A firm hires out 5-inch FPV quadcopters for freestyle flying and runs build courses with them. Its aircraft are crashed most weekends. It needs a bare frame kit that takes the motors, boards, camera and battery it already owns. Staff must be able to put a crashed aircraft right beside the field.

An arm is the usual casualty. Changing one must not disturb the boards, the other arms or any soldered joint. Leads chafe, so the arm or deck that a motor or battery lead lies on must not conduct. The aircraft lands on wet grass and gravel, and its antennas must survive a tail-first landing.

This is a middle-priced kit whose spares must be cheap. The maker is a small model-aircraft firm. It has machining, sheet-metal, moulding and printing capacity, in house or nearby, and the usual trade suppliers of sheet, bar, plastics and fasteners.

| Item | Target or limit |
|---|---|
| Volume | 1,500 kits a year |
| Propellers | four, 127 mm |
| Motors | 28 mm across, M3 on a 16 or 19 mm circle, 15 N thrust each |
| Flying mass | 0.75 kg, with a 0.25 kg battery and a 0.16 kg action camera on a stick-on base |
| Flight boards | M3, 30.5 mm square, up to 18 mm tall |
| Video unit | M2 at 20 or 25.5 mm square, or M3 at 30.5 mm |
| FPV camera | 19 or 20 mm wide, M2 side screws 4.5 mm apart, tilt 0 to 45° |
| Battery strap | 20 mm webbing |
| Antennas | one receiver wire held clear above the frame, one T antenna, video stems of 3.5 to 4 mm |
| Complete kit | at most 170 g |
| Carrying case, propellers off | 250 mm wide, 240 mm long, 120 mm high |
| Arm change | 10 minutes, hand tools |

---

## What the flying asks

Four motors at 15 N lift 0.75 kg, so full throttle gives 60 / 0.75 = 80 m/s², about 8 g. The battery then presses on its deck with 0.25 × 80 = 20 N, and the action camera with 12.8 N. Each arm is a cantilever with 15 N at its end. Crashes load the arms far harder, so an arm must be cheap and come out alone.

## Placing four 127 mm propellers

| Layout | Result |
|---|---|
| Square X, 225 mm diagonal | discs come within 16 mm of the long axis; a 30.5 mm video unit with its screw heads needs 18 mm |
| Wide X, 215 mm diagonal | motors 126.4 mm apart fore and aft, so the discs overlap |
| Wide X, 225 mm diagonal | chosen |

The motors stand at 54° from the long axis, 132.3 mm apart fore and aft and 182 mm across. Front and rear discs clear each other by 5.3 mm. The discs stay 27.5 mm from the long axis. Where they come closest to it, the widest thing is the middle plate, which reaches 19.6 mm; just aft of that the tail bumper reaches 20.4 mm.

## Arms that come out alone

A single plate with four arms has fewer joints, but one broken arm then means stripping the aircraft. I use four separate arms, clamped between a bottom and a middle plate.

- **One shape.** It serves all four corners, with two copies turned over, so the hire firm stocks one spare.
- **Two screws each.** An M3 × 12 ends in a press nut, and an M3 × 16 in a standoff or a side plate's leg.
- **Forked root.** The heads of the flight-board screws sit at arm level. A 6.2 mm fork passes round each 5.7 mm head, so the boards stay put.
- **Root key.** An 8.2 mm square in the middle stops the four long prongs. A ninth nut there draws both plates onto them.

The clamp's edge is up to 82.5 mm from the motor, which gives 15 × 82.5 = 1,240 N mm. Over about 25 mm of grip that is 50 N of prying. One M3 at 0.8 N m pulls 0.8 / (0.2 × 0.003) = 1,300 N.

## Which sheet for arms and decks

The arm is 5 mm thick and its beam about 10.5 mm wide. The worst section is 67 mm from the motor, where it is 11 mm wide: 15 × 67 / (11 × 5² / 6) = 22 MPa. The rise at the motor is F L³ / 3 E I, with I = 110 mm⁴.

| Sheet, same thicknesses | Kit mass, estimated | Rise at 15 N | Verdict |
|---|---|---|---|
| Carbon laminate, 55 GPa | 159 g | 0.5 mm | conducts under chafed leads; dear spares |
| Glass epoxy, about 22 GPa | 177 g | 1.2 mm | over the mass limit |
| Phenolic laminate, about 8 GPa | 150 g | 3.2 mm | chosen |

Phenolic insulates, is cheap and routs cleanly. It pays for that in stiffness and crash strength, as the verdict shows. Glass epoxy for the arms alone would bring the kit to about 164 g, with dearer spares; it is the first thing to try if phenolic proves too soft.

## A low nose and a long tail

Two full-length lower plates would be simple but heavy. Instead the bottom plate runs forward under the arms and the middle plate runs aft over them. They overlap only at the clamp. The nose floor lies 8 mm below the deck, which gives the camera 34 mm of height under the front top plate.

Two upright side plates join floor, deck and both top plates. Laminate on edge would split along its layers when tapped, so they are milled from 5 mm aluminium. On screw lines 25 mm apart they leave 20 mm for the camera. Its second screw runs in an arc of 4.5 mm radius that allows 0 to 70°.

Aft of the nose, four 23 mm standoffs carry the rest of the top plate. The press nuts' flanges take 1.5 mm and the tape on the outer ones 0.3 mm, so 21.2 mm is left for the flight boards.

## What touches the ground

Hard parts that hit gravel pass the shock on, so each arm has a soft guard under its pad and round its tip. Its feet reach 7 mm below the arm, and the lowest screw heads stay 2.3 mm off flat ground. The motor screws' heads pass through the guard and bear on the arm, since a screw clamped on soft plastic works loose.

A soft bumper sits under the tail. Flanged sleeves take its screws' force.

## Antennas, leads and battery

- **Receiver wire.** It runs in a 106 mm tube. Upright, the cap would stand 120.6 mm above the ground, over the case limit. Leaning 33° aft it reaches 104 mm.
- **Video antenna.** It springs into a slit socket beside the tube. The T antenna is tied to the tail bumper.
- **Motor wires.** They lie in a duct on each arm and click out sideways through a slit, so they stay soldered.
- **Lead covers.** A chafed pair of motor leads could short and burn on bare metal. So soft PVC tape wraps the side plates' legs and the arms' four outer press nuts, and PVC sleeving the middle standoffs. Over the taped nuts 21.2 mm is left for the boards.
- **Camera cable.** It runs aft between the side plates and past the boards.
- **Battery.** It sits on a 2 mm rubber pad, above the 1.65 mm screw heads, and is strapped through slots in the top plate.

## Materials and processes at 1,500 kits

| Piece | Count | Material | Process and what it asks |
|---|---|---|---|
| Bottom, middle, top, front top plates | 1 each | phenolic laminate, 3 mm | routed; inside corners rounded for a 2 mm cutter |
| Arm | 4 | phenolic laminate, 5 mm | routed, chamfered on both faces |
| Root key | 1 | phenolic laminate, 5 mm | routed from the arms' sheet, to match their thickness |
| Side plates | 1 left, 1 right | aluminium 6061-T6 | milled from both faces, edges tapped, anodised |
| Standoff | 4 | aluminium 6061-T6 | turned, tapped at both ends, anodised |
| Arm guard | 4 | TPU | injection moulded, with draft and cored lumps |
| Tail bumper, antenna mount | 1 each | TPU | injection moulded; every bore is cored |
| Wire cover | 4 | polycarbonate | sawn from extruded duct |
| Battery pad | 1 | rubber, 2 mm | die cut |
| Antenna tube | 1 | nylon | sawn from tube |

Bought: nine M3 press nuts, 27 button-head screws, two flanged sleeves, foam tape, PVC tape and sleeving, and a vinyl cap. A 2 mm hexagon driver fits every frame screw.

## Building it and changing an arm

1. Press nine nuts into the middle plate, tape over the arms' four outer ones and drive the four board screws up through the plate.
2. Lay in the key, then slide in the arms with their guards and wire covers.
3. Add the bottom plate and start its five short screws.
4. Tape the side plates' legs. Stand up the side plates and middle standoffs, then drive the long screws and the nose screws, and push the sleeving onto the standoffs.
5. Fit the tail bumper, its sleeves and the rear standoffs, and slide the antenna mount down them.
6. Screw on the top plates, then add the pad, tube and cap.

To change an arm, click the wires out, undo four motor screws and two frame screws, and pull the arm straight out. Ease the neighbouring screws if it is pinched. That disturbs the other arms, so if a trial change pinches, roots and key, and every spare's root, must be sanded to one thickness, until easing the middle screw alone frees an arm. All three video hole patterns are centred 52 mm aft, so that a rear arm's root passes the front screw head of a 30.5 mm unit. Square to the arm's path, the head's centre lies 18.0 mm from the motor's axis, the root reaches 14.35 mm and the head takes 2.85 mm: 18.0 − 14.35 − 2.85 = 0.8 mm clear. Centred at 48 mm, the head would be struck by 2.5 mm.

## Verdict against the brief

| Target | Verdict |
|---|---|
| 1,500 a year, cheap spares | processes suit the volume; not costed, so the prices of the kit and of a spare arm are still to be worked out |
| 127 mm propellers | met, 5.3 mm between discs |
| Motors | met by sum: slots take both circles, and the guard's lip ends 4.2 mm from the arm's middle line, √(14.3² + 4.2²) = 14.9 mm from the axis, so a 28 mm motor has 0.9 mm just above the arm. With ends 1 mm longer it would have none. The motor's fit and the guard's hold are to be tested |
| 15 N thrust, 0.75 kg | 22 MPa in the arm; flight behaviour to be tested |
| Battery and action camera loads | to be tested at 20 N and 12.8 N |
| Flight boards, 18 mm | met, 21.2 mm clear; their screws stand 17.5 mm above the nuts' flanges |
| Video unit | met: holes for all three patterns; with the M3 one, a rear arm's root clears the unit's screw head by 0.8 mm |
| Camera, 0 to 45° | slot gives 0 to 70°; body clearance to be tested with each camera |
| 20 mm strap | to be tested |
| Antennas | places provided; grip and tail-first landing to be tested |
| 170 g | met by estimate: about 130 g of hard parts and 20 g of soft ones |
| Case | met for the frame: 223 wide, 217 long, 104 mm high; to be measured again with the firm's video antenna fitted |
| Non-conducting surfaces | met for arms and decks; keep leads off the side plates, standoffs and screws. A chafed pair could short and burn on the side plates' legs, the middle standoffs or the arms' press nuts, so these are taped or sleeved where the motor leads pass; how the covers wear is to be tested |
| 10-minute arm change | six screws, and the neighbours' eased if the clamp pinches, which would miss the need to leave other arms alone; to be tested |

The weak spots are mine to own:

- **Soft arms.** At about 4.7 N/mm with 40 g on the end, an arm rings near 55 Hz, where it can disturb the flight controller. No frame is released for flight before this is tested.
- **Hard knocks.** 100 N on an arm's tip gives about 190 MPa, which breaks phenolic. Crashes will reach that, so this stays open: before release the arms must go to glass epoxy, which bears about 350 MPa, and the kit be weighed against 170 g, or the firm must agree to the breakages, which it hasn't yet.
- **Wet grass.** Cut phenolic edges take up water, as would sanded roots, which may then swell and pinch, so frames must be dried after use. That doesn't help an arm change beside a wet field, so the edges and any sanded roots must also be sealed with lacquer, which isn't specified yet.
- **Thin webs.** Only 0.8 mm is left between the 25.5 and 30.5 mm video holes.
- **Tight camera bay.** A 20 mm camera has no side play. If one binds, the side plates' inner faces must be milled back wherever its body touches them.

The model that follows has no sanded roots; that holds it up only if the trial arm change pinches.

design.py (build123d, millimetres) builds the pieces and their assembly, and ends with product, the parts list, where each made piece names the folder of its shop programs. Its other words: bodies: what moves as one, the first standing still; joins: how the copies of a body hold; joints: a tree, each at 0 in the pose drawn; after: joints that move first; lifted: off the floor for this move; order: each copy with the way it comes from, and how far; show: about six seconds of the product at work; comes_out: pulls right out; carries: the load of its use; yearly: how many are made in a year; spec: the ratings, loads, sizes and flows of such a product.

FILE: design.py
"""Frame of a 5-inch freestyle FPV quadcopter, as it is sold: without motors, boards, camera or battery.

The tail points to +x, the aircraft's left side is -y, and the origin lies under the middle of the four motor axes.
An outline is a list of corners (x, y, radius); of a symmetric one, only the half with y >= 0 is listed.
"""
import math

from build123d import *


# ---- Stock and levels
ARM_T = 5
PLATE_T = 3
EDGE_CHAMFER = 0.5
FOOT_DROP = 7  # the guards' feet, below the arms
STANDOFF_L = 23
Z_ARM = FOOT_DROP
Z_BOTTOM = Z_ARM - PLATE_T
Z_MIDDLE = Z_ARM + ARM_T
Z_DECK = Z_MIDDLE + PLATE_T
Z_TOP = Z_DECK + STANDOFF_L
Z_ROOF = Z_TOP + PLATE_T

# ---- Threads and holes
M3, M3_PITCH, M3_CORE, M3_CLEAR = 3, 0.5, 2.5, 3.2
M2_CLEAR = 2.2
NUT_HOLE = 4.25
WINDOW_R = 1.1

# ---- Motor pattern: a wide X
WHEELBASE = 225
MOTOR_BEARING = 54  # of each motor, from the long axis
MOTOR = (WHEELBASE / 2 * math.cos(math.radians(MOTOR_BEARING)), WHEELBASE / 2 * math.sin(math.radians(MOTOR_BEARING)))
ARM_ANGLE = 56
THRUST = 15  # newtons from a usual 2207 motor at full throttle
FLYING_KG, BATTERY_KG, ACTION_CAMERA_KG = 0.75, 0.25, 0.16

# ---- Screw places, on the side with y > 0
STACK = 30.5  # flight stack, 30.5 x 30.5, M3
ARM_NUT = (7.2, 19)
CAGE_Y = 12.5
NOSE_FOOT = (-67.8, CAGE_Y)
CAGE_LEG = (-26, CAGE_Y)
ROOF_SCREWS = [(-63.5, CAGE_Y), (-33, CAGE_Y)]
MID_POST = (24, 15)
TAIL_POST = (76.5, 12.5)
VIDEO_X = 52  # a rear arm's root clears the front M3 head by 0.8 on its way out
VIDEO_PATTERNS = [(20, M2_CLEAR), (25.5, M2_CLEAR), (30.5, M3_CLEAR)]  # video unit, square patterns

# ---- Arm: pad and beam lie along u from the motor axis, the root is given in the frame's x and y
PAD_EDGE = [(-14.6, 5.25, 4), (-11, 10.3, 3), (-5, 10.3, 3), (-2.5, 8.9, 3), (2.8, 8.9, 3), (6.8, 11, 2.5)]
PAD_TIP = (21, 0, 1)
BEAM_OUTER = [(-72, 4.5, 45)]
BEAM_INNER = [(-69, -6.1, 50)]
SEAM_GAP = 0.1
PRONG_ENDS = (4.2, 8.8)  # y of the root's two prongs; the long one is gripped over 25 mm and bears beside the middle screw
ROOT_OUTER = [(10, 24.3, 18), (SEAM_GAP / 2, 24.3, 0.5), (SEAM_GAP / 2, 19, 1), (4.2, 14, 3), (SEAM_GAP / 2, PRONG_ENDS[0], 1)]
ROOT_INNER = [(30.3, PRONG_ENDS[1], 4), (29.2, 19.3, 15)]
ARM_CHAMFER = 0.4
FORK_W = 6.2  # the root is forked round a stack screw's head, so an arm comes out with the stack in place
MOTOR_CIRCLES = (16, 19)  # motor base, four M3 on 16 or 19
SHAFT_HOLE = 7.5
TIP_WINDOW = [(8.8, 0, 1.8), (12.7, 3.7, 1.8), (17.3, 0, 1.8)]

# ---- Root key
KEY_PLAY = 0.1
KEY_W, KEY_R = 2 * (PRONG_ENDS[0] - KEY_PLAY), 0.5

# ---- Plates
BOTTOM_EDGE = [(-71.3, 6.3, 2), (-74.5, 9.3, 1.5), (-74.5, 15, 1.5), (-63.5, 17.7, 2), (-55, 13.2, 16), (-41, 17.8, 4), (-30, 18.4, 4),
               (-13.5, 27, 2), (0, 23.4, 40), (13.5, 27, 2), (28, 17.5, 3), (28, 11, 3), (11, 10.5, 4), (5, 3, 4)]  # behind x = 14
FLOOR_WINDOWS = [[(-65, 3), (-52, 3), (-49, 8.4), (-59.8, 8.4)], [(-47.5, 3), (-35.8, 3), (-31.5, 8.4), (-42.3, 8.4)]]
BELLY_WINDOW = [(-28.5, 5), (-20.5, 10), (-11.5, 10), (-5, 2.5)]
FLANK_WINDOW = [(0, 9), (9.5, 13.5), (0, 19), (-9.5, 13.5)]  # leaves a seat under the ends of the long prongs
ACCESS_HOLE = 6.2  # under the stack screws

MIDDLE_EDGE = [(-31.5, 17.3, 2), (-14, 27, 2), (0, 23.4, 40), (13.5, 27, 2), (27, 17.8, 5), (40, 19.8, 1.5), (45, 14.6, 8), (55, 13.8, 10),
               (62, 19.6, 3), (72, 19.6, 4), (80.5, 15.5, 2), (80.5, 8.5, 2), (73, 7, 2), (72.3, 0, 20)]
DECK_WINDOW = [(-28.5, 8.5), (-13.5, 8.5), (-9, 2.5)]
VIDEO_WINDOW = [(29, 5.2), (54.5, 5.2)]
TAIL_WINDOW = [(57, 3), (66, 3), (69.5, 6), (68, 7.4), (57, 7.4)]
TIE_SLOT = ((24.5, 7.3), 5.5, 2.4)  # place, length, width

TOP_EDGE = [(-28, 7.5, 2), (-29.5, 9.3, 1), (-29.5, 15.3, 2), (-22, 16.5, 5), (19.5, 16.5, 2), (22.5, 18.4, 2), (26, 18.4, 2), (28.5, 16.1, 2),
            (67, 13.6, 4), (72, 16, 3), (80, 16, 3), (80, 8.8, 1), (74.8, 8.8, 1.1), (73, 0, 20)]
TOP_TRIANGLES = [[(-21, 2.3), (-4.5, 2.3), (-13.5, 10.3)], [(-4, 9.3), (2.2, 1.8), (9, 9.3)], [(9.5, 2.3), (23.5, 2.3), (16, 10)]]
STRAP_SLOT = [(31, 3), (47, 3), (51.5, 9.2), (29.5, 9.2)]  # battery strap, 20 wide
LEAD_SLOT = (58.5, 14, 2.6)

ROOF_EDGE = [(-63, 6.3, 2), (-66.8, 9.8, 1.5), (-66.8, 15.3, 2.5), (-61, 15.3, 2), (-59, 13.5, 2), (-37.5, 13.5, 2), (-35.5, 15.3, 2),
             (-29.9, 15.3, 2), (-29.9, 9.5, 1), (-32, 7, 2)]
ROOF_X = (ROOF_SCREWS[0][0] + ROOF_SCREWS[1][0]) / 2
ROOF_PITCH = 8
ROOF_SLOT = (3.5, 7, 2.6)  # y, length, width
ROOF_GILL = (8.9, 5.4, 2.6, 68)  # y, length, width, angle

# ---- Battery pad: textured sheet, drawn smooth
PAD_T = 2  # keeps the battery off the screw heads
PAD_WINDOWS = [*TOP_TRIANGLES[1:], STRAP_SLOT]
PAD_OUTLINE = [(-17.5, 2.3, 0.5), (-4.5, 2.3, 0.5), (-13.5, 10.3, 0.5), (-17.5, 10.3, 0.5), (-17.5, 16, 1), (18.5, 16, 1), (21.5, 11.5, 1), (26.5, 11.5, 1),
               (28.7, 14.2, 1), (54.5, 12.6, 1), (56.5, 9.5, 1), (56.5, 4.5, 1), (50.5, 0, 0.5)]

# ---- Camera side plate: x, and height above the bottom plate
SIDE_T = 5  # leaves 20 between the plates, for a 19 or 20 mm micro camera
H_DECK, H_TOP, H_ROOF = Z_DECK - Z_ARM, Z_TOP - Z_ARM, Z_ROOF - Z_ARM
STEP_X = -29.8  # down to the seat of the top plate
SIDE_EDGE = [(-71.8, 0, 0), (-63.8, 0, 0), (-63.5, 8, 2.2), (-55.3, 21.5, 7), (-44, 24.2, 25), (-33.6, 24.2, 4), (-30, H_DECK, 0), (-21.2, H_DECK, 0),
             (-24.7, 21.5, 2.2), (-21, 28.7, 1), (-21, H_TOP, 0), (STEP_X, H_TOP, 0), (STEP_X, H_ROOF, 0), (-35.5, H_ROOF, 0), (-38.8, 31.6, 2.2), (-58, 31.6, 2.2),
             (-60.5, H_ROOF, 0), (-66.5, H_ROOF, 0), (-73.3, 26.8, 40), (-78.9, 18.3, 1), (-71.8, 9.8, 2.2)]
SIDE_CHAMFER = 0.4
POCKET_DEPTH = (2, 1.8)  # outer face, inner face
UPPER_POCKET = [(-73, 16.9, 1.1), (-67.5, 18.4, 4), (-59.4, 18.4, 1.1), (-55.2, 23.7, 4), (-36, 27, 1.1), (-29.6, 25, 1.1), (-29.6, 29.7, 1.1), (-60.5, 29.7, 1.1),
                (-60.5, 27, 1.2), (-70.6, 27, 1.1)]
RAIL_GROOVE, GROOVE_DEPTH = [(-53, 27, 0.8), (-48.7, 27, 0.8), (-47.5, 28, 0.8), (-35, 28, 0.8), (-35, 29.7, 0.8), (-53, 29.7, 0.8)], 0.4
LOWER_POCKET = [(-70.2, 9.8, 1.1), (-64.3, 9.8, 1.1), (-60, 17, 1.1), (-67.3, 17, 3), (-74.5, 14.9, 1.1)]
RAIL_POCKET = [(-54, 20, 1.1), (-36, 20, 1.1), (-33.5, 11, 1.1), (-28.8, 11, 1.1), (-28.8, 17.8, 1.1), (-25.4, 17.8, 1.1), (-26.4, 22, 1.1), (-29.6, 22, 1.1),
               (-29.6, 29.7, 1.1), (-37, 29.7, 1.1), (-37, 35, 1.1), (-60, 35, 1.1), (-60, 27, 1.1)]  # inner face, open above and toward the arch
OUTER_POCKETS, INNER_POCKETS = (UPPER_POCKET, LOWER_POCKET), (RAIL_POCKET, LOWER_POCKET)
NOSE_WINDOW = [(-76.2, 16, 1.1), (-69.2, 17.9, 1.1), (-69.2, 23.5, 6), (-65.3, 34, 1.05), (-72, 25.3, 10)]
LOWER_WINDOW = [(-70.7, 11.6, 1.1), (-64.4, 11.6, 1.1), (-61.8, 16, 1.1), (-67.2, 16, 2), (-73, 14.3, 1.1)]
LEG_WINDOW = [(-39, 29.7, 1.1), (-36, 27, 1.1), (-29.6, 25, 1.1), (-29.6, 29.7, 1.1)]
CAMERA_PIVOT = (-64.3, 20.4)  # micro camera, M2 side screws
PIVOT_TRAVEL = 1.5  # forward, for a camera on one screw a side
CAMERA_HOLES = 4.5  # a digital camera's second screw stands this far above its pivot
CAMERA_TILT = (0, 70)  # lens up; the second screw's slot is an arc about the pivot
# Depth of the tap's tip and of the drill. The screws enter 5 mm; a blind hole has 6 of full thread below and 5.5 above
FOOT_TAP, TOP_TAP = (7.5, 8.5), (7, 7.8)
ROOF_TAPS = [(7, 8.7), (5.8, 6.6)]  # these two run out into the tilt slot and the leg's window

# ---- Standoff and press nut
STANDOFF_D = 5  # knurled, drawn plain
STANDOFF_THREAD = 8
STANDOFF_CHAMFER = 0.1  # leaves a seat of 10 mm2: 130 MPa under a screw tightened to 0.8 N m
NUT_FLANGE = (5.6, 1.5)  # diameter, height
NUT_SHANK = (4.3, 2.2)  # its knurl, 4.6 over the crests, bites into the plate; drawn at the knurl's root

# ---- Insulation where the motor leads pass
WRAP_T = 0.3  # soft PVC tape
LEG_WRAP = [(-29.4, 8.3, 0), (-21, 8.3, 0), (-24.4, 21.5, 1.9), (-20.7, 28.6, 1.3), (-20.7, 30.6, 0), (-29.4, 30.6, 0)]  # x and height, as on the side plate
SLEEVING = (4.9, 5.9, 22)  # bore, outside, length: on the middle standoffs

# ---- Wire cover: room for three 20 AWG motor wires, 1.8 across
COVER_L, COVER_U, COVER_V = 55, -48, -0.3
COVER_OUTSIDE = [(4.7, 1.9, 1.5), (3.3, 3.4, 1.2)]  # half width, height, radius
COVER_INSIDE = [(4.1, 1.66, 0.9), (3.04, 2.8, 0.6)]
COVER_FLOOR = (6.5, 0.6)  # width, thickness
COVER_SLIT = 1.2  # under the aft wall: the wires click in and out sideways, and stay soldered when an arm is changed
TAPE_W, TAPE_T = 6, 0.4  # foam tape under the floor, which gives as the arm bends

# ---- Arm guard: u and v as on the arm, z from the arm's underside
DRAFT = 1
SOLE_T, SOLE_PROUD = 2, 0.5
GUARD_SKIN = 1.2  # what the cores from below leave of sole, foot, peg and spigot
SOLE_RECESS = (16.4, 15.4)
SOLE_HEEL = (-14.6, 5.25, 2)
HEAD_ROOM = 6  # the motor screws' heads pass through the sole and bear on the arm
BUMPER = [(14, 5.5, 0.5), (15.7, 7.9, 1.2), (25, 0, 2.8)]
BUMPER_H, BUMPER_LEAN = 6.4, 3.5
LIP = [(15.6, 4.2, 0), (17.6, 4.2, 0), (23, 0, 0.5)]  # its ends stay 0.9 clear of a 28 mm motor
LIP_RAMPS = [(4.2, 0.65), (5.4, -1.3), (5.7, -1.3), (BUMPER_H, -0.2)]  # z, shift along u: hooks 0.8 over the arm's edge, at 45 degrees both ways
FOOT = [(0, [(8.5, 3.4, 1), *BUMPER[1:]]), (-5, [(13, 3.8, 1), (17.5, 5.8, 2), (24.8, 0, 2.8)]), (-FOOT_DROP, [(15.5, 3.6, 0.8), (19, 4.2, 1.5), (23.8, 0, 2.2)])]
FOOT_CORE = (19, 4.2)  # u of its round end, width
HEEL = (-12.4, 3.4, 10, 6.5, 7)  # u, length, width, depth, taper
PEG_H, PEG_LEAD, PEG_CORE = 2.5, 0.5, 3.6
PEG_GRIP = 0.2  # on each side
SPIGOT_H, SPIGOT_GRIP, SPIGOT_CORE = 1.8, 0.1, 5.2  # in the shaft hole, clear of the motor's circlip

# ---- Tail bumper: x and y of the frame, z from the middle plate's underside
SKID_T, SKID_FLOOR = 3, 1.2
SKID_EDGE = [(75.5, 7.5, 2), (68, 4.5, 1), (68, 9, 2), (70.7, 13.5, 2), (70.7, 20.4, 1.5), (92, 20.4, 1.5), (92, 15.6, 1.5), (83.5, 15.6, 2)]  # clears the video unit's screw heads
SKID_RECESSES = [[(77.3, 1), (81.7, 1), (81.7, 7.5), (77.3, 7.5)]]
PRONG = [(73, 20.4, 0), (92, 20.4, 1.5), (92, 15.6, 1.5), (81, 15.6, 0.4), (73, 19.5, 0.3)]
PRONG_H, PRONG_BEVEL = 2.6, 1.2
PRONG_HOLE = (87, -0.2, 2.4)  # x, z, diameter: for the ties of a T antenna
SLEEVE = (4.5, 2.8)  # diameter, length: the tail screws tighten on these, and the TPU is squeezed only 0.2
SLEEVE_FLANGE = (8, 0.8)  # diameter, height

# ---- Antenna mount: x from the tail standoffs, z from the deck; n lies square to the lean, l along it
LEAN = 33
POST_GRIP, TUBE_GRIP = 0.1, 0.15  # how much the bores are under the standoff and the tube, so that both go in by hand
POST_D, POST_H, POST_LEAD = 8.6, 17.5, 0.4
POST_WINDOW = (5, 12.5, 1)  # from, to, back
CHEEK_Y = (8.2, 10.6, 12.6)  # inside ahead of the wall, inside behind it, outside
FIN_TIP = 10.8  # n
WALL_N, WALL_L = (2.9, 4.5), 14.4
FIN_HEEL = 8  # x
SOCKET_Y, SOCKET_D = 8.5, 8.6
SOCKET_L, SOCKET_ROUND = (11.5, 20.3), 1
SOCKET_BORE, SOCKET_SLIT = 3.2, 1.2  # slit behind, it springs onto a video antenna's stem of 3.5 to 4
SOCKET_WAIST = 17  # l: above it the bore flares forward, below it aft, for cores that draw up and down
BOSS_D, BOSS_L = 6, (6, 19.5)
STRAP_Z = (9, 12.8)  # the tube is gripped between a strap in front and a saddle above and below it
FLARE, SHUT_OFF = 2, 4  # degrees: of a saddle's flanks, and where one core closes on another
TUBE_D, TUBE_WALL, TUBE_L, TUBE_FROM = 3, 0.5, 106, -2
CAP_D, CAP_L, CAP_END = 4.6, 17, 1.6
CAP_BORE = 2.9  # sold with a bore of 2.7, drawn stretched on the tube

# ---- Button head screws, ISO 7380 M3
HEAD_D, HEAD_H, HEAD_RIM, HEAD_CROWN, HEX_AF, HEX_DEPTH = 5.7, 1.65, 0.25, 2.6, 2, 1.1


def outline(corners, radius=0):
    """A face through the corners, each rounded with its own radius or else the one given."""
    if sum(a[0] * b[1] - b[0] * a[1] for a, b in zip(corners, corners[1:] + corners[:1])) < 0:
        corners = corners[::-1]
    with BuildSketch() as sketch:
        Polygon(*[c[:2] for c in corners], align=None)
        for x, y, *own in corners:
            if r := own[0] if own else radius:
                fillet(sketch.vertices().sort_by_distance((x, y, 0))[0], r)
    return sketch.sketch


def drafted(sketch, height, angle=DRAFT):
    """The sketch raised from z = 0 (or sunk, if height is negative), with walls that lean in (or out, if angle is negative)."""
    with BuildPart() as body:
        extrude(sketch, height)
        walls = body.faces().sort_by(Axis.Z)[1:-1]
        draft(walls, Plane.XY, angle if height > 0 else -angle)
    return body.part


def flipped(corners):
    return [(x, -y, *rest) for x, y, *rest in corners]


def whole(half):
    return half + [c for c in flipped(half)[::-1] if c[1]]


def pairs(*places):
    return [(x, side * y) for x, y in places for side in (-1, 1)]


def square(pitch, x=0):
    return pairs((x - pitch / 2, pitch / 2), (x + pitch / 2, pitch / 2))


def on_arm(x, y, *rest):
    """A place of the frame, in the u and v of the rear right arm."""
    place = (Vector(x, y) - Vector(MOTOR)).rotate(Axis.Z, -ARM_ANGLE)
    return (place.X, place.Y, *rest)


def on_frame(u, v, *rest):
    place = Vector(u, v).rotate(Axis.Z, ARM_ANGLE) + Vector(MOTOR)
    return (place.X, place.Y, *rest)


ARM_NUTS = pairs(ARM_NUT, (-ARM_NUT[0], ARM_NUT[1])) + [(0, 0)]
CLAMP_SCREWS = pairs(CAGE_LEG, MID_POST)
TOP_SCREWS = pairs(CAGE_LEG, MID_POST, TAIL_POST)
FORK = on_arm(STACK / 2, STACK / 2)


def motor_slots(width):
    near, far = (d / 2 for d in MOTOR_CIRCLES)
    with BuildSketch() as slots:
        with PolarLocations((near + far) / 2, 4, 45):
            SlotCenterToCenter(far - near, width)
    return slots.sketch


def fork_mouth(side, y, radius):
    """Where one side of the fork reaches the frame's y."""
    angle = math.radians(ARM_ANGLE)
    return on_arm(STACK / 2 - side * FORK_W / 2 / math.sin(angle) - (STACK / 2 - y) / math.tan(angle), y, radius)


def make_arm():
    """One shape for all four corners: two of the copies lie turned over."""
    u, v = FORK
    half = FORK_W / 2
    fork = [fork_mouth(1, PRONG_ENDS[0], 1), (u + half, v + half, half - 0.1), (u + half, v - half, half - 0.1), fork_mouth(-1, PRONG_ENDS[1], 2.8)]
    edge = [*PAD_EDGE[::-1], *BEAM_OUTER, *[on_arm(*c) for c in ROOT_OUTER], *fork, *[on_arm(*c) for c in ROOT_INNER], *BEAM_INNER, *flipped(PAD_EDGE), PAD_TIP]
    with BuildPart() as arm:
        extrude(outline(edge), ARM_T)
        chamfer(arm.edges().filter_by(Plane.XY), ARM_CHAMFER)
        with BuildSketch():
            add(outline(whole(TIP_WINDOW)))
            Circle(SHAFT_HOLE / 2)
            add(motor_slots(M3_CLEAR))
            with Locations(on_arm(*ARM_NUT)):
                Circle(M3_CLEAR / 2)
            # a front arm's screw goes into the cage's leg, a rear arm's into the standoff: one slot takes either
            post, leg = Vector(on_arm(*MID_POST)), Vector(on_arm(-CAGE_LEG[0], CAGE_LEG[1]))
            SlotCenterPoint((post + leg) / 2, leg, M3_CLEAR)
        extrude(amount=ARM_T, mode=Mode.SUBTRACT)
    return arm.part


def make_root_key():
    """The stop for all four roots, and the spacer on which the middle screw draws both plates onto their long prongs."""
    with BuildPart() as key:
        with BuildSketch():
            RectangleRounded(KEY_W, KEY_W, KEY_R)
        extrude(amount=ARM_T)
        with Locations((0, 0, ARM_T)):
            Hole(M3_CLEAR / 2)
    return key.part


def plate(edge, cutouts, holes):
    """A routed plate with a chamfer round its upper edge. holes: [(diameter, places)]."""
    with BuildPart() as part:
        extrude(outline(whole(edge)), PLATE_T)
        chamfer(part.edges().group_by(Axis.Z)[-1], EDGE_CHAMFER)
        extrude(cutouts, PLATE_T, mode=Mode.SUBTRACT)
        for d, places in holes:
            with Locations(*[(x, y, PLATE_T) for x, y in places]):
                Hole(d / 2)
    return part.part


def make_bottom_plate():
    with BuildSketch() as cutouts:
        for window in FLOOR_WINDOWS:
            add(outline(window, WINDOW_R))
        add(outline(FLANK_WINDOW, 2 * WINDOW_R))
        mirror(about=Plane.XZ)
        add(outline(whole(BELLY_WINDOW), 2 * WINDOW_R))
    return plate(BOTTOM_EDGE, cutouts.sketch, [(M3_CLEAR, ARM_NUTS + CLAMP_SCREWS + pairs(NOSE_FOOT)), (ACCESS_HOLE, square(STACK))])


def make_middle_plate():
    with BuildSketch() as cutouts:
        add(outline(TAIL_WINDOW, WINDOW_R))
        with Locations(TIE_SLOT[0]):
            SlotOverall(*TIE_SLOT[1:], rotation=90)
        mirror(about=Plane.XZ)
        add(outline(whole(VIDEO_WINDOW), WINDOW_R))
        add(outline(whole(DECK_WINDOW), 2 * WINDOW_R))
    holes = [(NUT_HOLE, ARM_NUTS + square(STACK)), (M3_CLEAR, TOP_SCREWS), *[(d, square(pitch, VIDEO_X)) for pitch, d in VIDEO_PATTERNS]]
    return plate(MIDDLE_EDGE, cutouts.sketch, holes)


def top_windows():
    with BuildSketch() as windows:
        for window in [*TOP_TRIANGLES, STRAP_SLOT]:
            add(outline(window, WINDOW_R))
        mirror(about=Plane.XZ)
    return windows.sketch


def make_top_plate():
    with BuildSketch() as cutouts:
        add(top_windows())
        with Locations((LEAD_SLOT[0], 0)):
            SlotOverall(*LEAD_SLOT[1:])
    return plate(TOP_EDGE, cutouts.sketch, [(M3_CLEAR, TOP_SCREWS)])


def make_front_top_plate():
    with BuildSketch() as cutouts:
        with Locations((ROOF_X, ROOF_SLOT[0])), GridLocations(2 * ROOF_PITCH, 0, 2, 1):
            SlotOverall(*ROOF_SLOT[1:])
        with Locations((ROOF_X, ROOF_GILL[0])), GridLocations(ROOF_PITCH, 0, 3, 1):
            SlotOverall(*ROOF_GILL[1:])
        mirror(about=Plane.XZ)
    return plate(ROOF_EDGE, cutouts.sketch, [(M3_CLEAR, pairs(*ROOF_SCREWS))])


def make_battery_pad():
    with BuildPart() as pad:
        extrude(outline(whole(PAD_OUTLINE)), PAD_T)
        with BuildSketch():
            for window in PAD_WINDOWS:
                add(outline(window, WINDOW_R))
            mirror(about=Plane.XZ)
        extrude(amount=PAD_T, mode=Mode.SUBTRACT)
    return pad.part


# The side plate's tapped holes: x, height of the mouth, the way in, and the depths of tap and drill
SIDE_TAPS = [*[(x, H_ROOF, -1, *depths) for (x, _), depths in zip(ROOF_SCREWS, ROOF_TAPS)], (CAGE_LEG[0], H_TOP, -1, *TOP_TAP),
             (NOSE_FOOT[0], 0, 1, *FOOT_TAP), (CAGE_LEG[0], H_DECK, 1, *FOOT_TAP)]


def side_windows():
    least, most = CAMERA_TILT
    with BuildSketch() as windows:
        for window in (NOSE_WINDOW, LOWER_WINDOW, LEG_WINDOW):
            add(outline(window))
        with Locations((CAMERA_PIVOT[0] - PIVOT_TRAVEL / 2, CAMERA_PIVOT[1])):
            SlotCenterToCenter(PIVOT_TRAVEL, M2_CLEAR)
        with BuildLine(mode=Mode.PRIVATE) as path:
            CenterArc(CAMERA_PIVOT, CAMERA_HOLES, 90 - most, most - least)
        SlotArc(path.edge(), M2_CLEAR)
    return windows.sketch


def make_left_side_plate():
    """Stands upright about y = 0, with its outer face toward -y."""
    outside = Plane.XZ.offset(SIDE_T / 2)
    with BuildPart() as side:
        extrude(outside * outline(SIDE_EDGE), -SIDE_T)
        chamfer(side.edges().filter_by(Plane.XZ), SIDE_CHAMFER)
        for pocket in OUTER_POCKETS:
            extrude(outside * outline(pocket), -POCKET_DEPTH[0], mode=Mode.SUBTRACT)
        extrude(outside * outline(RAIL_GROOVE), -POCKET_DEPTH[0] - GROOVE_DEPTH, mode=Mode.SUBTRACT)
        for pocket in INNER_POCKETS:
            extrude(outside.offset(-SIDE_T) * outline(pocket), POCKET_DEPTH[1], mode=Mode.SUBTRACT)
        extrude(outside * side_windows(), -SIDE_T, mode=Mode.SUBTRACT)
        for x, h, way, tapped, drilled in SIDE_TAPS:
            with BuildSketch(Plane((x, 0, h), x_dir=(1, 0, 0), z_dir=(0, -way, 0))):
                Polygon((0, 0), (M3 / 2, 0), (M3 / 2, tapped), (M3_CORE / 2, tapped), (M3_CORE / 2, drilled),
                        (0, drilled + M3_CORE / 2 * math.tan(math.radians(20))), align=None)
            revolve(axis=Axis((x, 0, 0), (0, 0, 1)), mode=Mode.SUBTRACT)
    return side.part


def make_right_side_plate():
    with BuildPart() as side:
        mirror(make_left_side_plate(), Plane.XZ)
    return side.part


def make_standoff():
    """Knurled, drilled through and tapped from both ends."""
    with BuildPart() as post:
        Cylinder(STANDOFF_D / 2, STANDOFF_L, align=(Align.CENTER, Align.CENTER, Align.MIN))
        chamfer(post.edges().filter_by(GeomType.CIRCLE), STANDOFF_CHAMFER)
        with Locations(Plane.XY.offset(STANDOFF_L), -Plane.XY):
            CounterBoreHole(M3_CORE / 2, M3 / 2, STANDOFF_THREAD)
    return post.part


def cover_section():
    """A floor, the front wall, the roof, and an aft wall that hangs free."""
    arch = lambda half: half + [(-w, h, r) for w, h, r in half[::-1]]
    outer, inner = COVER_OUTSIDE[0][0], COVER_INSIDE[0][0]
    width, floor = COVER_FLOOR
    lip = COVER_SLIT - TAPE_T
    return outline([(outer - width, 0, 0.2), (outer, 0, 0.3), *arch(COVER_OUTSIDE), (-outer, lip, 0.2), (-inner, lip, 0.2), *arch(COVER_INSIDE)[::-1],
                    (inner, floor, 0.3), (outer - width, floor, 0.2)])


def make_wire_cover():
    """A duct along x, with its floor on z = 0 and its slit toward -y."""
    with BuildPart() as cover:
        extrude(Plane.YZ * cover_section(), COVER_L / 2, both=True)
    return cover.part


def make_cover_tape():
    with BuildPart() as tape:
        with Locations((0, COVER_OUTSIDE[0][0] - COVER_FLOOR[0] / 2, 0)):
            Box(COVER_L, TAPE_W, TAPE_T, align=(Align.CENTER, Align.CENTER, Align.MAX))
    return tape.part


GUARD_CORES = [(TIP_WINDOW[1][0], PEG_CORE, PEG_H - GUARD_SKIN), (0, SPIGOT_CORE, SPIGOT_H - GUARD_SKIN)]  # u, diameter, top


def make_arm_guard():
    """Sole, heel and foot under the pad, and a bumper whose lip hooks over its tip. A peg and a spigot press into the pad's holes."""
    u, length, width, depth, taper = HEEL
    lean = math.radians(BUMPER_LEAN)
    with BuildSketch() as sole:
        add(outline(whole([SOLE_HEEL, *PAD_EDGE[1:], PAD_TIP])))
        offset(amount=SOLE_PROUD)
    with BuildSketch() as peg:
        add(outline(whole(TIP_WINDOW)))
        offset(amount=PEG_GRIP)
    with BuildSketch() as recess:
        Rectangle(*SOLE_RECESS)
        with Locations((FOOT_CORE[0] / 2, 0)):
            SlotCenterToCenter(*FOOT_CORE)
    with BuildPart() as guard:
        add(drafted(sole.sketch, -SOLE_T))
        loft([Plane.XY.offset(z) * outline(whole(half)) for z, half in FOOT])
        with BuildSketch():
            with Locations((u, 0)):
                RectangleRounded(length, width, 1.2)
        extrude(amount=-depth, taper=taper)
        extrude(outline(whole(BUMPER) + [PAD_TIP]), BUMPER_H / math.cos(lean), dir=(math.sin(lean), 0, math.cos(lean)))
        loft([Pos(shift, 0, z) * outline(whole(LIP) + [(*PAD_TIP[:2], 0.5)]) for z, shift in LIP_RAMPS], ruled=True)
        extrude(peg.sketch, PEG_H)
        Cylinder(SHAFT_HOLE / 2 + SPIGOT_GRIP, SPIGOT_H, align=(Align.CENTER, Align.CENTER, Align.MIN))
        for top in (PEG_H, SPIGOT_H):
            chamfer(guard.edges().filter_by_position(Axis.Z, top - 0.01, top + 0.01).filter_by(Plane.XY), PEG_LEAD)
        add(Pos(0, 0, -GUARD_SKIN) * drafted(recess.sketch, -FOOT_DROP, -DRAFT), mode=Mode.SUBTRACT)
        for at, d, top in GUARD_CORES:
            with Locations((at, 0, top)):
                Cylinder(d / 2, top + SOLE_T, align=(Align.CENTER, Align.CENTER, Align.MAX), mode=Mode.SUBTRACT)
        for slot in motor_slots(HEAD_ROOM).faces():
            add(drafted(slot, -FOOT_DROP, -DRAFT), mode=Mode.SUBTRACT)
    return guard.part


def make_tail_bumper():
    x, z, d = PRONG_HOLE
    end, half = PRONG[1][:2]
    with BuildPart() as skid:
        add(drafted(outline(whole(SKID_EDGE)), -SKID_T))
        for prong in (PRONG, flipped(PRONG)):
            add(drafted(outline(prong), PRONG_H))
        for level, way in ((PRONG_H, -1), (-SKID_T, 1)):
            add(across([(end - PRONG_BEVEL, level), (end, level), (end, level + way * PRONG_BEVEL)], -half, half), mode=Mode.SUBTRACT)
        with BuildSketch(Plane.XY.offset(-SKID_T)):
            for recess in SKID_RECESSES:
                add(outline(recess, 1))
                add(outline(flipped(recess), 1))
        extrude(amount=SKID_T - SKID_FLOOR, mode=Mode.SUBTRACT)
        with Locations(*pairs(TAIL_POST)):
            Hole(SLEEVE[0] / 2, SKID_T)
        with Locations(Plane((x, 0, z), z_dir=(0, 1, 0))):
            Hole(d / 2)
    return skid.part


LEANING = Plane.XY.rotated((0, LEAN, 0))


def leaning(n, l):
    """A place on the lean, as x and z."""
    place = LEANING.from_local_coords((n, 0, l))
    return (place.X, place.Z)


def across(corners, y0, y1):
    """An outline in x and z, drawn out from y0 to y1."""
    return Solid.extrude(Plane.XZ.offset(-y0) * outline(corners).face(), (0, y1 - y0, 0))


def post_windows():
    low, high, back = POST_WINDOW
    slope = POST_D * math.tan(math.radians(DRAFT))
    profile = [(back - POST_D, low - slope), (back, low), (back, high), (back - POST_D, high + slope)]
    return across(profile, -TAIL_POST[1] - POST_D, TAIL_POST[1] + POST_D)


def saddle(y, d, way, low, high):
    """A bar along the lean, half round on one side, whose flanks run on forward (way -1) or aft (1)."""
    reach = 5 * POST_D
    wide = d / 2 + reach * math.tan(math.radians(FLARE))
    with BuildSketch() as section:
        Circle(d / 2)
        add(outline(whole([(0, d / 2), (way * reach, wide)])))
    return Solid.extrude(LEANING.offset(low) * Pos(0, y) * section.face(), LEANING.z_dir * (high - low))


def socket_cores(y):
    """The room in a socket, and above and below it: a part that opens upward, and one that opens downward and lets the cable out."""
    reach, slope = 2 * POST_H, math.tan(math.radians(SHUT_OFF))
    x, z = leaning(0, SOCKET_WAIST)
    waist = [(x + reach * slope, z - reach), (x - reach * slope, z + reach)]
    ahead, behind = leaning(-SOCKET_BORE, SOCKET_L[0])[0], leaning(SOCKET_BORE, SOCKET_L[1])[0]
    return [saddle(y, SOCKET_BORE, -way, -2 * reach, 2 * reach) & across([*waist, (back + reach * slope / 2, z + reach), (back - reach * slope / 2, z - reach)], y - POST_D, y + POST_D)
            for way, back in ((1, behind), (-1, ahead))]


def tube_cores():
    """The room for the tube: open forward in the saddles, and aft behind the strap."""
    (low, high), reach = STRAP_Z, 2 * POST_D
    x, slope = leaning(0, sum(BOSS_L) / 2)[0], math.tan(math.radians(SHUT_OFF))
    band = across([(x - reach, low + reach * slope), (x + reach, low - reach * slope), (x + reach, high + reach * slope), (x - reach, high - reach * slope)], -BOSS_D, BOSS_D)
    ahead, behind = (saddle(0, TUBE_D - TUBE_GRIP, way, *span) for way, span in ((-1, BOSS_L), (1, (0, reach + BOSS_L[1]))))
    return ahead - band, behind & band


def post_cores():
    r = (STANDOFF_D - POST_GRIP) / 2
    with BuildPart() as pins:
        with Locations(*pairs((0, TAIL_POST[1]))):
            Cylinder(r, POST_H, align=(Align.CENTER, Align.CENTER, Align.MIN))
            Cone(r + POST_LEAD, r, POST_LEAD, align=(Align.CENTER, Align.CENTER, Align.MIN))
    return pins.part


def make_antenna_mount():
    """Two posts slide down the tail standoffs; between them a leaning wall carries the tube's boss and two sockets."""
    low, high = SOCKET_L
    rim = high - SOCKET_ROUND
    ahead, behind, outside = CHEEK_Y
    slope = 20 * math.tan(math.radians(DRAFT))
    gusset = [(0, 0), leaning(WALL_N[1], WALL_N[1] * math.tan(math.radians(LEAN))), leaning(WALL_N[1], WALL_L), leaning(0, WALL_L), leaning(0, rim),
              ((rim - POST_H * LEANING.z_dir.Z) / LEANING.z_dir.X, POST_H), (0, POST_H)]
    fin = [(POST_D / 2, 0, 0), (FIN_HEEL, 0, 2), (*leaning(FIN_TIP, WALL_L), 1), (*leaning(WALL_N[0], WALL_L), 0)]
    with BuildPart() as mount:
        with BuildSketch(LEANING.offset(low)):
            with Locations(*pairs((0, SOCKET_Y))):
                Circle(SOCKET_D / 2)
        extrude(amount=high - low)
        fillet(mount.edges().group_by(Axis((0, 0, 0), LEANING.z_dir))[-1], SOCKET_ROUND)
        with BuildSketch(LEANING.offset(BOSS_L[0])):
            Circle(BOSS_D / 2)
        extrude(amount=BOSS_L[1] - BOSS_L[0])
        with BuildSketch(LEANING.offset(BOSS_L[0])):
            add(outline(whole([(0, BOSS_D / 2), (WALL_N[0], BOSS_D / 2 + WALL_N[0] * math.tan(math.radians(FLARE)))])))
        extrude(amount=low - BOSS_L[0])
        add(across([leaning(n, l) for n, l in ((WALL_N[0], 0), (WALL_N[1], 0), (WALL_N[1], WALL_L), (0, WALL_L), (0, low), (WALL_N[0], low))], -behind, behind))
        for side in (-1, 1):
            add(across(gusset, side * ahead, side * outside))
            add(across(fin, side * behind, side * outside))
        extrude(outline(whole([(-20, outside + slope), (20, outside - slope)])), 2 * POST_H, mode=Mode.INTERSECT)
        with BuildSketch():
            with Locations(*pairs((0, TAIL_POST[1]))):
                Circle(POST_D / 2)
        extrude(amount=POST_H)
        with BuildSketch(LEANING.offset(WALL_L)):
            with Locations(*pairs((0, SOCKET_Y))):
                add(outline(whole([(0, SOCKET_SLIT / 2), (SOCKET_D, SOCKET_SLIT / 2 + SOCKET_D * math.tan(math.radians(FLARE)))])))
        extrude(amount=high - WALL_L, mode=Mode.SUBTRACT)
        for room in (post_windows(), post_cores(), *tube_cores(), *socket_cores(-SOCKET_Y), *socket_cores(SOCKET_Y)):
            add(room, mode=Mode.SUBTRACT)
    return mount.part


def make_antenna_tube():
    with BuildPart() as tube:
        with BuildSketch():
            Circle(TUBE_D / 2)
            Circle(TUBE_D / 2 - TUBE_WALL, mode=Mode.SUBTRACT)
        extrude(amount=TUBE_L)
    return tube.part


def make_tube_cap():
    """The tube's end bears on z = 0."""
    with BuildPart() as cap:
        with Locations((0, 0, CAP_END)):
            Cylinder(CAP_D / 2, CAP_L, align=(Align.CENTER, Align.CENTER, Align.MAX))
        fillet(cap.edges().sort_by(Axis.Z)[-1], CAP_D / 2 - 0.3)
        Cylinder(CAP_BORE / 2, CAP_L, align=(Align.CENTER, Align.CENTER, Align.MAX), mode=Mode.SUBTRACT)
    return cap.part


def make_press_nut():
    with BuildPart() as nut:
        Cylinder(NUT_FLANGE[0] / 2, NUT_FLANGE[1], align=(Align.CENTER, Align.CENTER, Align.MIN))
        Cylinder(NUT_SHANK[0] / 2, NUT_SHANK[1], align=(Align.CENTER, Align.CENTER, Align.MAX))
        for rim in (-1, 0):
            chamfer(nut.edges().filter_by(GeomType.CIRCLE).sort_by(Axis.Z)[rim], 0.3)
        Hole(M3 / 2)
    return nut.part


def make_nut_tape():
    """A disc of tape, pressed down over a nut's flange."""
    d, h = NUT_FLANGE
    with BuildPart() as wrap:
        Cylinder(d / 2 + WRAP_T, h + WRAP_T, align=(Align.CENTER, Align.CENTER, Align.MIN))
        Cylinder(d / 2, h, align=(Align.CENTER, Align.CENTER, Align.MIN), mode=Mode.SUBTRACT)
    return wrap.part


def make_leg_tape():
    """Folded round the aft edge of a side plate's leg; one shape for both sides."""
    with BuildPart() as wrap:
        extrude(Plane.XZ * outline(LEG_WRAP), SIDE_T / 2 + WRAP_T, both=True)
        extrude(Plane.XZ * outline(SIDE_EDGE), SIDE_T / 2, both=True, mode=Mode.SUBTRACT)
    return wrap.part


def make_standoff_sleeve():
    bore, outside, length = SLEEVING
    with BuildPart() as wrap:
        Cylinder(outside / 2, length, align=(Align.CENTER, Align.CENTER, Align.MIN))
        Hole(bore / 2)
    return wrap.part


def make_tail_sleeve():
    with BuildPart() as sleeve:
        Cylinder(SLEEVE[0] / 2, SLEEVE[1], align=(Align.CENTER, Align.CENTER, Align.MIN))
        with Locations((0, 0, SLEEVE[1])):
            Cylinder(SLEEVE_FLANGE[0] / 2, SLEEVE_FLANGE[1], align=(Align.CENTER, Align.CENTER, Align.MIN))
        chamfer(sleeve.edges().filter_by(GeomType.CIRCLE).sort_by(Axis.Z)[0], 0.2)
        Hole(M3_CLEAR / 2)
    return sleeve.part


def make_screw(length):
    with BuildPart() as screw:
        with BuildSketch(Plane.XZ):
            with BuildLine():
                Polyline((HEAD_CROWN / 2, HEAD_H), (0, HEAD_H), (0, -length), (M3 / 2 - 0.35, -length), (M3 / 2, 0.35 - length), (M3 / 2, 0), (HEAD_D / 2, 0), (HEAD_D / 2, HEAD_RIM))
                RadiusArc((HEAD_D / 2, HEAD_RIM), (HEAD_CROWN / 2, HEAD_H), -M3)
            make_face()
        revolve(axis=Axis.Z)
        with BuildSketch(Plane.XY.offset(HEAD_H)):
            RegularPolygon(HEX_AF / 2, 6, major_radius=False)
        extrude(amount=-HEX_DEPTH, mode=Mode.SUBTRACT)
    return screw.part


CORNERS = [(-1, -1), (-1, 1), (1, -1), (1, 1)]  # front left, front right, rear left, rear right


def at_motor(sx, sy, z):
    return Location((sx * MOTOR[0], sy * MOTOR[1], z), (0, 0, sy * (ARM_ANGLE if sx > 0 else 180 - ARM_ANGLE)))


def from_below(x, y, z):
    return Location((x, y, z), (180, 0, 0))


def at_cover(sx, sy):
    """Each cover lies with its slit aft."""
    return at_motor(sx, sy, Z_MIDDLE + TAPE_T) * Location((COVER_U, sx * sy * COVER_V, 0), (0, 0, 0 if sy > 0 else 180))


AT_TAIL = Location((TAIL_POST[0], 0, Z_DECK))
AT_TUBE = AT_TAIL * Location((0, 0, 0), (0, LEAN, 0)) * Location((0, 0, TUBE_FROM))

if __name__ == "__main__":
    arm, guard, cover, standoff = make_arm(), make_arm_guard(), make_wire_cover(), make_standoff()
    nut, sleeve, tape = make_press_nut(), make_tail_sleeve(), make_cover_tape()
    nut_tape, leg_tape, sleeving = make_nut_tape(), make_leg_tape(), make_standoff_sleeve()
    screw = {length: make_screw(length) for length in (8, 12, 16, 22)}
    assembly = Compound(children=[
        Location((0, 0, Z_BOTTOM)) * make_bottom_plate(),  # Bottom plate-1
        Location((0, 0, Z_MIDDLE)) * make_middle_plate(),  # Middle plate-1
        Location((0, 0, Z_TOP)) * make_top_plate(),  # Top plate-1
        Location((0, 0, Z_ROOF)) * make_front_top_plate(),  # Front top plate-1
        Location((0, 0, Z_ARM)) * make_root_key(),  # Root key-1
        *[at_motor(sx, sy, Z_ARM) * (Location() if sx == sy else from_below(0, 0, ARM_T)) * arm for sx, sy in CORNERS],  # Arm
        *[at_motor(sx, sy, Z_ARM) * guard for sx, sy in CORNERS],  # Arm guard
        *[at_cover(sx, sy) * cover for sx, sy in CORNERS],  # Wire cover
        *[at_cover(sx, sy) * tape for sx, sy in CORNERS],  # Cover tape
        Location((0, -CAGE_Y, Z_ARM)) * make_left_side_plate(),  # Left side plate-1
        Location((0, CAGE_Y, Z_ARM)) * make_right_side_plate(),  # Right side plate-1
        *[Location((x, y, Z_DECK)) * standoff for x, y in pairs(MID_POST, TAIL_POST)],  # Standoff
        Location((0, 0, Z_ROOF)) * make_battery_pad(),  # Battery pad-1
        Location((0, 0, Z_MIDDLE)) * make_tail_bumper(),  # Tail bumper-1
        AT_TAIL * make_antenna_mount(),  # Antenna mount-1
        AT_TUBE * make_antenna_tube(),  # Antenna tube-1
        AT_TUBE * Location((0, 0, TUBE_L)) * make_tube_cap(),  # Tube cap-1
        *[Location((x, y, Z_DECK)) * nut for x, y in ARM_NUTS + square(STACK)],  # Press nut
        *[Location((x, y, Z_DECK)) * nut_tape for x, y in ARM_NUTS[:4]],  # Nut tape
        *[Location((0, y, Z_ARM)) * leg_tape for y in (-CAGE_Y, CAGE_Y)],  # Leg tape
        *[Location((x, y, Z_DECK + (STANDOFF_L - SLEEVING[2]) / 2)) * sleeving for x, y in pairs(MID_POST)],  # Standoff sleeve
        *[from_below(x, y, Z_BOTTOM) * screw[12] for x, y in ARM_NUTS],  # Arm screw, thread lock
        *[from_below(x, y, Z_BOTTOM) * screw[16] for x, y in CLAMP_SCREWS],  # Clamp screw, thread lock
        *[from_below(x, y, Z_MIDDLE) * screw[22] for x, y in square(STACK)],  # Stack screw, thread lock
        *[from_below(x, y, Z_MIDDLE) * sleeve for x, y in pairs(TAIL_POST)],  # Tail sleeve
        *[from_below(x, y, Z_MIDDLE - SLEEVE[1] - SLEEVE_FLANGE[1]) * screw[12] for x, y in pairs(TAIL_POST)],  # Tail screw, thread lock
        *[from_below(x, y, Z_BOTTOM) * screw[8] for x, y in pairs(NOSE_FOOT)],  # Plate screw, thread lock
        *[Location((x, y, Z_ROOF)) * screw[8] for x, y in TOP_SCREWS],  # Plate screw, thread lock
        *[Location((x, y, Z_ROOF + PLATE_T)) * screw[8] for x, y in pairs(*ROOF_SCREWS)],  # Plate screw, thread lock
    ])

CARBON = {"material": "phenolic laminate", "finish": "#1d1d20 plastic"}
ALLOY = {"material": "aluminium 6061-T6", "finish": "black anodised"}
YELLOW = {"material": "TPU", "finish": "#ffc20e plastic"}

UP, DOWN = [0, 0, 1], [0, 0, -1]
ALONG_TUBE = list(LEANING.z_dir)
ARM_TRAVEL = 40
UNSCREWED = {"arm screw": 360 * 13 / M3_PITCH, "clamp screw": 360 * 17 / M3_PITCH}


def copies(name, *numbers):
    return [f"{name}-{n}" for n in numbers]


def outward(sx, sy):
    return [sx * math.cos(math.radians(ARM_ANGLE)), sy * math.sin(math.radians(ARM_ANGLE)), 0]


product = {
    "name": "5-inch FPV quadcopter frame kit",
    "yearly": 1500,
    "pieces": {
        "Bottom plate": {"folder": "bottom_plate", **CARBON},
        "Middle plate": {"folder": "middle_plate", **CARBON},
        "Top plate": {"folder": "top_plate", **CARBON},
        "Front top plate": {"folder": "front_top_plate", **CARBON},
        "Root key": {"folder": "root_key", **CARBON},
        "Arm": {"folder": "arm", **CARBON},
        "Left side plate": {"folder": "left_side_plate", **ALLOY},
        "Right side plate": {"folder": "right_side_plate", **ALLOY},
        "Standoff": {"folder": "standoff", **ALLOY},
        "Arm guard": {"folder": "arm_guard", **YELLOW},
        "Tail bumper": {"folder": "tail_bumper", **YELLOW},
        "Antenna mount": {"folder": "antenna_mount", **YELLOW},
        "Wire cover": {"folder": "wire_cover", "material": "PC", "finish": "black plastic"},
        "Battery pad": {"folder": "battery_pad", "material": "rubber", "finish": "#2c2c2e rubber"},
        "Antenna tube": {"folder": "antenna_tube", "material": "PA6", "finish": "black plastic"},
        "Tube cap": {"bought": "soft vinyl end cap, bore 2.7, 17 long", "material": "PVC", "finish": "black plastic", "grams": 0.2},
        "Press nut": {"bought": "knurled press nut M3, 5.6 x 3.7, for a 4.25 hole", "material": "stainless steel 304", "finish": "stainless steel", "grams": 0.32,
                      "threads": [{"male": False, "d": M3, "pitch": M3_PITCH, "from": [0, 0, NUT_FLANGE[1]], "to": [0, 0, -NUT_SHANK[1]]}]},
        "Tail sleeve": {"bought": "aluminium flanged sleeve (compression limiter) M3, 4.5 x 2.8, flange 8 x 0.8", "material": "aluminium 6061-T6", "finish": "black anodised", "grams": 0.15},
        "Cover tape": {"bought": "double-sided acrylic foam tape 6 x 0.4, 55 long", "material": "foam", "finish": "black foam", "grams": 0.09},
        "Nut tape": {"bought": "soft PVC insulating tape 0.3, disc 9 across", "material": "PVC", "finish": "black plastic", "grams": 0.02},
        "Leg tape": {"bought": "soft PVC insulating tape 0.3, 22 x 22, trimmed to the leg", "material": "PVC", "finish": "black plastic", "grams": 0.16},
        "Standoff sleeve": {"bought": "soft PVC sleeving, wall 0.5, for a 5 mm post, 22 long", "material": "PVC", "finish": "black plastic", "grams": 0.24},
        "Arm screw, thread lock": {"bought": "ISO7380 M3x12", "finish": "zinc steel"},
        "Clamp screw, thread lock": {"bought": "ISO7380 M3x16", "finish": "blackened steel"},
        "Stack screw, thread lock": {"bought": "ISO7380 M3x22", "finish": "zinc steel"},
        "Tail screw, thread lock": {"bought": "ISO7380 M3x12", "finish": "zinc steel"},
        "Plate screw, thread lock": {"bought": "ISO7380 M3x8", "finish": "blackened steel"},
    },
    # Nothing is driven or wired: motors, boards, camera and battery are the buyer's. The frame's only motion is the change of an arm.
    "bodies": {"frame": [], "arm": ["Arm-1", "Arm guard-1", "Wire cover-1", "Cover tape-1"], "arm screw": ["Arm screw, thread lock-3"], "clamp screw": ["Clamp screw, thread lock-1"]},
    "joints": [
        *[{"name": name, "type": "screw", "on": "frame", "moves": name, "at": [x, y, Z_BOTTOM], "axis": DOWN, "pitch": M3_PITCH, "range": [0, UNSCREWED[name]],
           "comes_out": True, "lifted": True} for name, (x, y) in (("arm screw", ARM_NUTS[2]), ("clamp screw", CLAMP_SCREWS[0]))],
        {"name": "arm change", "type": "slide", "on": "frame", "moves": "arm", "at": [-MOTOR[0], -MOTOR[1], Z_ARM], "axis": outward(*CORNERS[0]), "range": [0, ARM_TRAVEL],
         "after": UNSCREWED, "comes_out": True, "lifted": True},
    ],
    "show": [
        {"move": UNSCREWED, "seconds": 1.5},
        {"move": {"arm change": ARM_TRAVEL}, "seconds": 1.5},
        {"move": {"arm change": 0}, "seconds": 1.5},
        {"move": dict.fromkeys(UNSCREWED, 0), "seconds": 1.5},
    ],
    "joins": [
        *[[nut, "Middle plate-1", "press"] for nut in copies("Press nut", *range(1, 10))],
        *[[f"Arm guard-{n}", f"Arm-{n}", how] for n in range(1, 5) for how in ("press", "snap")],  # peg, spigot and lip
        *[[f"Cover tape-{n}", f"{piece}-{n}", "glue"] for n in range(1, 5) for piece in ("Arm", "Wire cover")],  # self-adhesive
        *[["Antenna mount-1", post, "press"] for post in copies("Standoff", 3, 4)],
        ["Antenna tube-1", "Antenna mount-1", "press"],
        ["Tube cap-1", "Antenna tube-1", "press"],
        ["Battery pad-1", "Top plate-1", "glue"],  # self-adhesive
        *[[f"Nut tape-{n}", f"Press nut-{n}", "glue"] for n in range(1, 5)],  # self-adhesive
        ["Leg tape-1", "Left side plate-1", "glue"],
        ["Leg tape-2", "Right side plate-1", "glue"],
        *[[f"Standoff sleeve-{n}", f"Standoff-{n}", "press"] for n in (1, 2)],
    ],
    "order": [
        {"put": ["Middle plate-1"]},
        {"put": copies("Press nut", *range(1, 10)), "from": UP, "travel": 10},
        {"put": copies("Nut tape", *range(1, 5)), "from": UP, "travel": 10},
        {"put": copies("Stack screw, thread lock", *range(1, 5)), "from": DOWN, "travel": 30},
        {"put": ["Root key-1"], "from": DOWN, "travel": 10},
        *[step for n, corner in enumerate(CORNERS, 1) for step in (
            {"group": f"arm {n}", "steps": [{"put": [f"Arm-{n}"]}, {"put": [f"Arm guard-{n}"], "from": DOWN, "travel": 15},
                                            {"put": [f"Cover tape-{n}"], "from": UP, "travel": 10}, {"put": [f"Wire cover-{n}"], "from": UP, "travel": 10}]},
            {"put": [f"@arm {n}"], "from": outward(*corner), "travel": ARM_TRAVEL})],
        {"put": ["Bottom plate-1"], "from": DOWN, "travel": 15},
        {"put": copies("Arm screw, thread lock", *range(1, 6)), "from": DOWN, "travel": 20},
        *[step for n, side in enumerate(("Left", "Right"), 1) for step in (
            {"group": f"side {n}", "steps": [{"put": [f"{side} side plate-1"]}, {"put": [f"Leg tape-{n}"], "from": [1, 0, 0], "travel": 10}]},
            {"put": [f"@side {n}"], "from": UP, "travel": 40})],
        {"put": copies("Standoff", 1, 2), "from": UP, "travel": 40},
        {"put": copies("Clamp screw, thread lock", *range(1, 5)) + copies("Plate screw, thread lock", 1, 2), "from": DOWN, "travel": 25},
        {"put": copies("Standoff sleeve", 1, 2), "from": UP, "travel": 30},
        {"put": ["Tail bumper-1"], "from": DOWN, "travel": 15},
        {"put": copies("Tail sleeve", 1, 2), "from": DOWN, "travel": 10},
        {"put": copies("Standoff", 3, 4), "from": UP, "travel": 15},
        {"put": copies("Tail screw, thread lock", 1, 2), "from": DOWN, "travel": 20},
        {"put": ["Antenna mount-1"], "from": UP, "travel": 30},
        {"put": ["Top plate-1"], "from": UP, "travel": 15},
        {"put": copies("Plate screw, thread lock", *range(3, 9)), "from": UP, "travel": 15},
        {"put": ["Front top plate-1"], "from": UP, "travel": 15},
        {"put": copies("Plate screw, thread lock", *range(9, 13)), "from": UP, "travel": 15},
        {"put": ["Battery pad-1"], "from": UP, "travel": 10},
        {"put": ["Antenna tube-1"], "from": ALONG_TUBE, "travel": 45},
        {"put": ["Tube cap-1"], "from": ALONG_TUBE, "travel": 25},
    ],
    "carries": [{"on": ["Battery pad-1"], "newtons": 4 * THRUST * BATTERY_KG / FLYING_KG},  # at full throttle, 8 g
                {"on": ["Front top plate-1"], "newtons": 4 * THRUST * ACTION_CAMERA_KG / FLYING_KG}],
    "spec": {
        "grams": 150,
        "use": "aircraft, outdoor",
        "mates": [["Middle plate-1", f"holes {STACK}"], ["Arm-1", f"PCD {MOTOR_CIRCLES[0]}"]],
        "loads": [{"on": f"Arm-{n}", "newtons": THRUST, "way": UP, "at": [sx * MOTOR[0], sy * MOTOR[1], Z_MIDDLE]} for n, (sx, sy) in enumerate(CORNERS, 1)],
    },
}
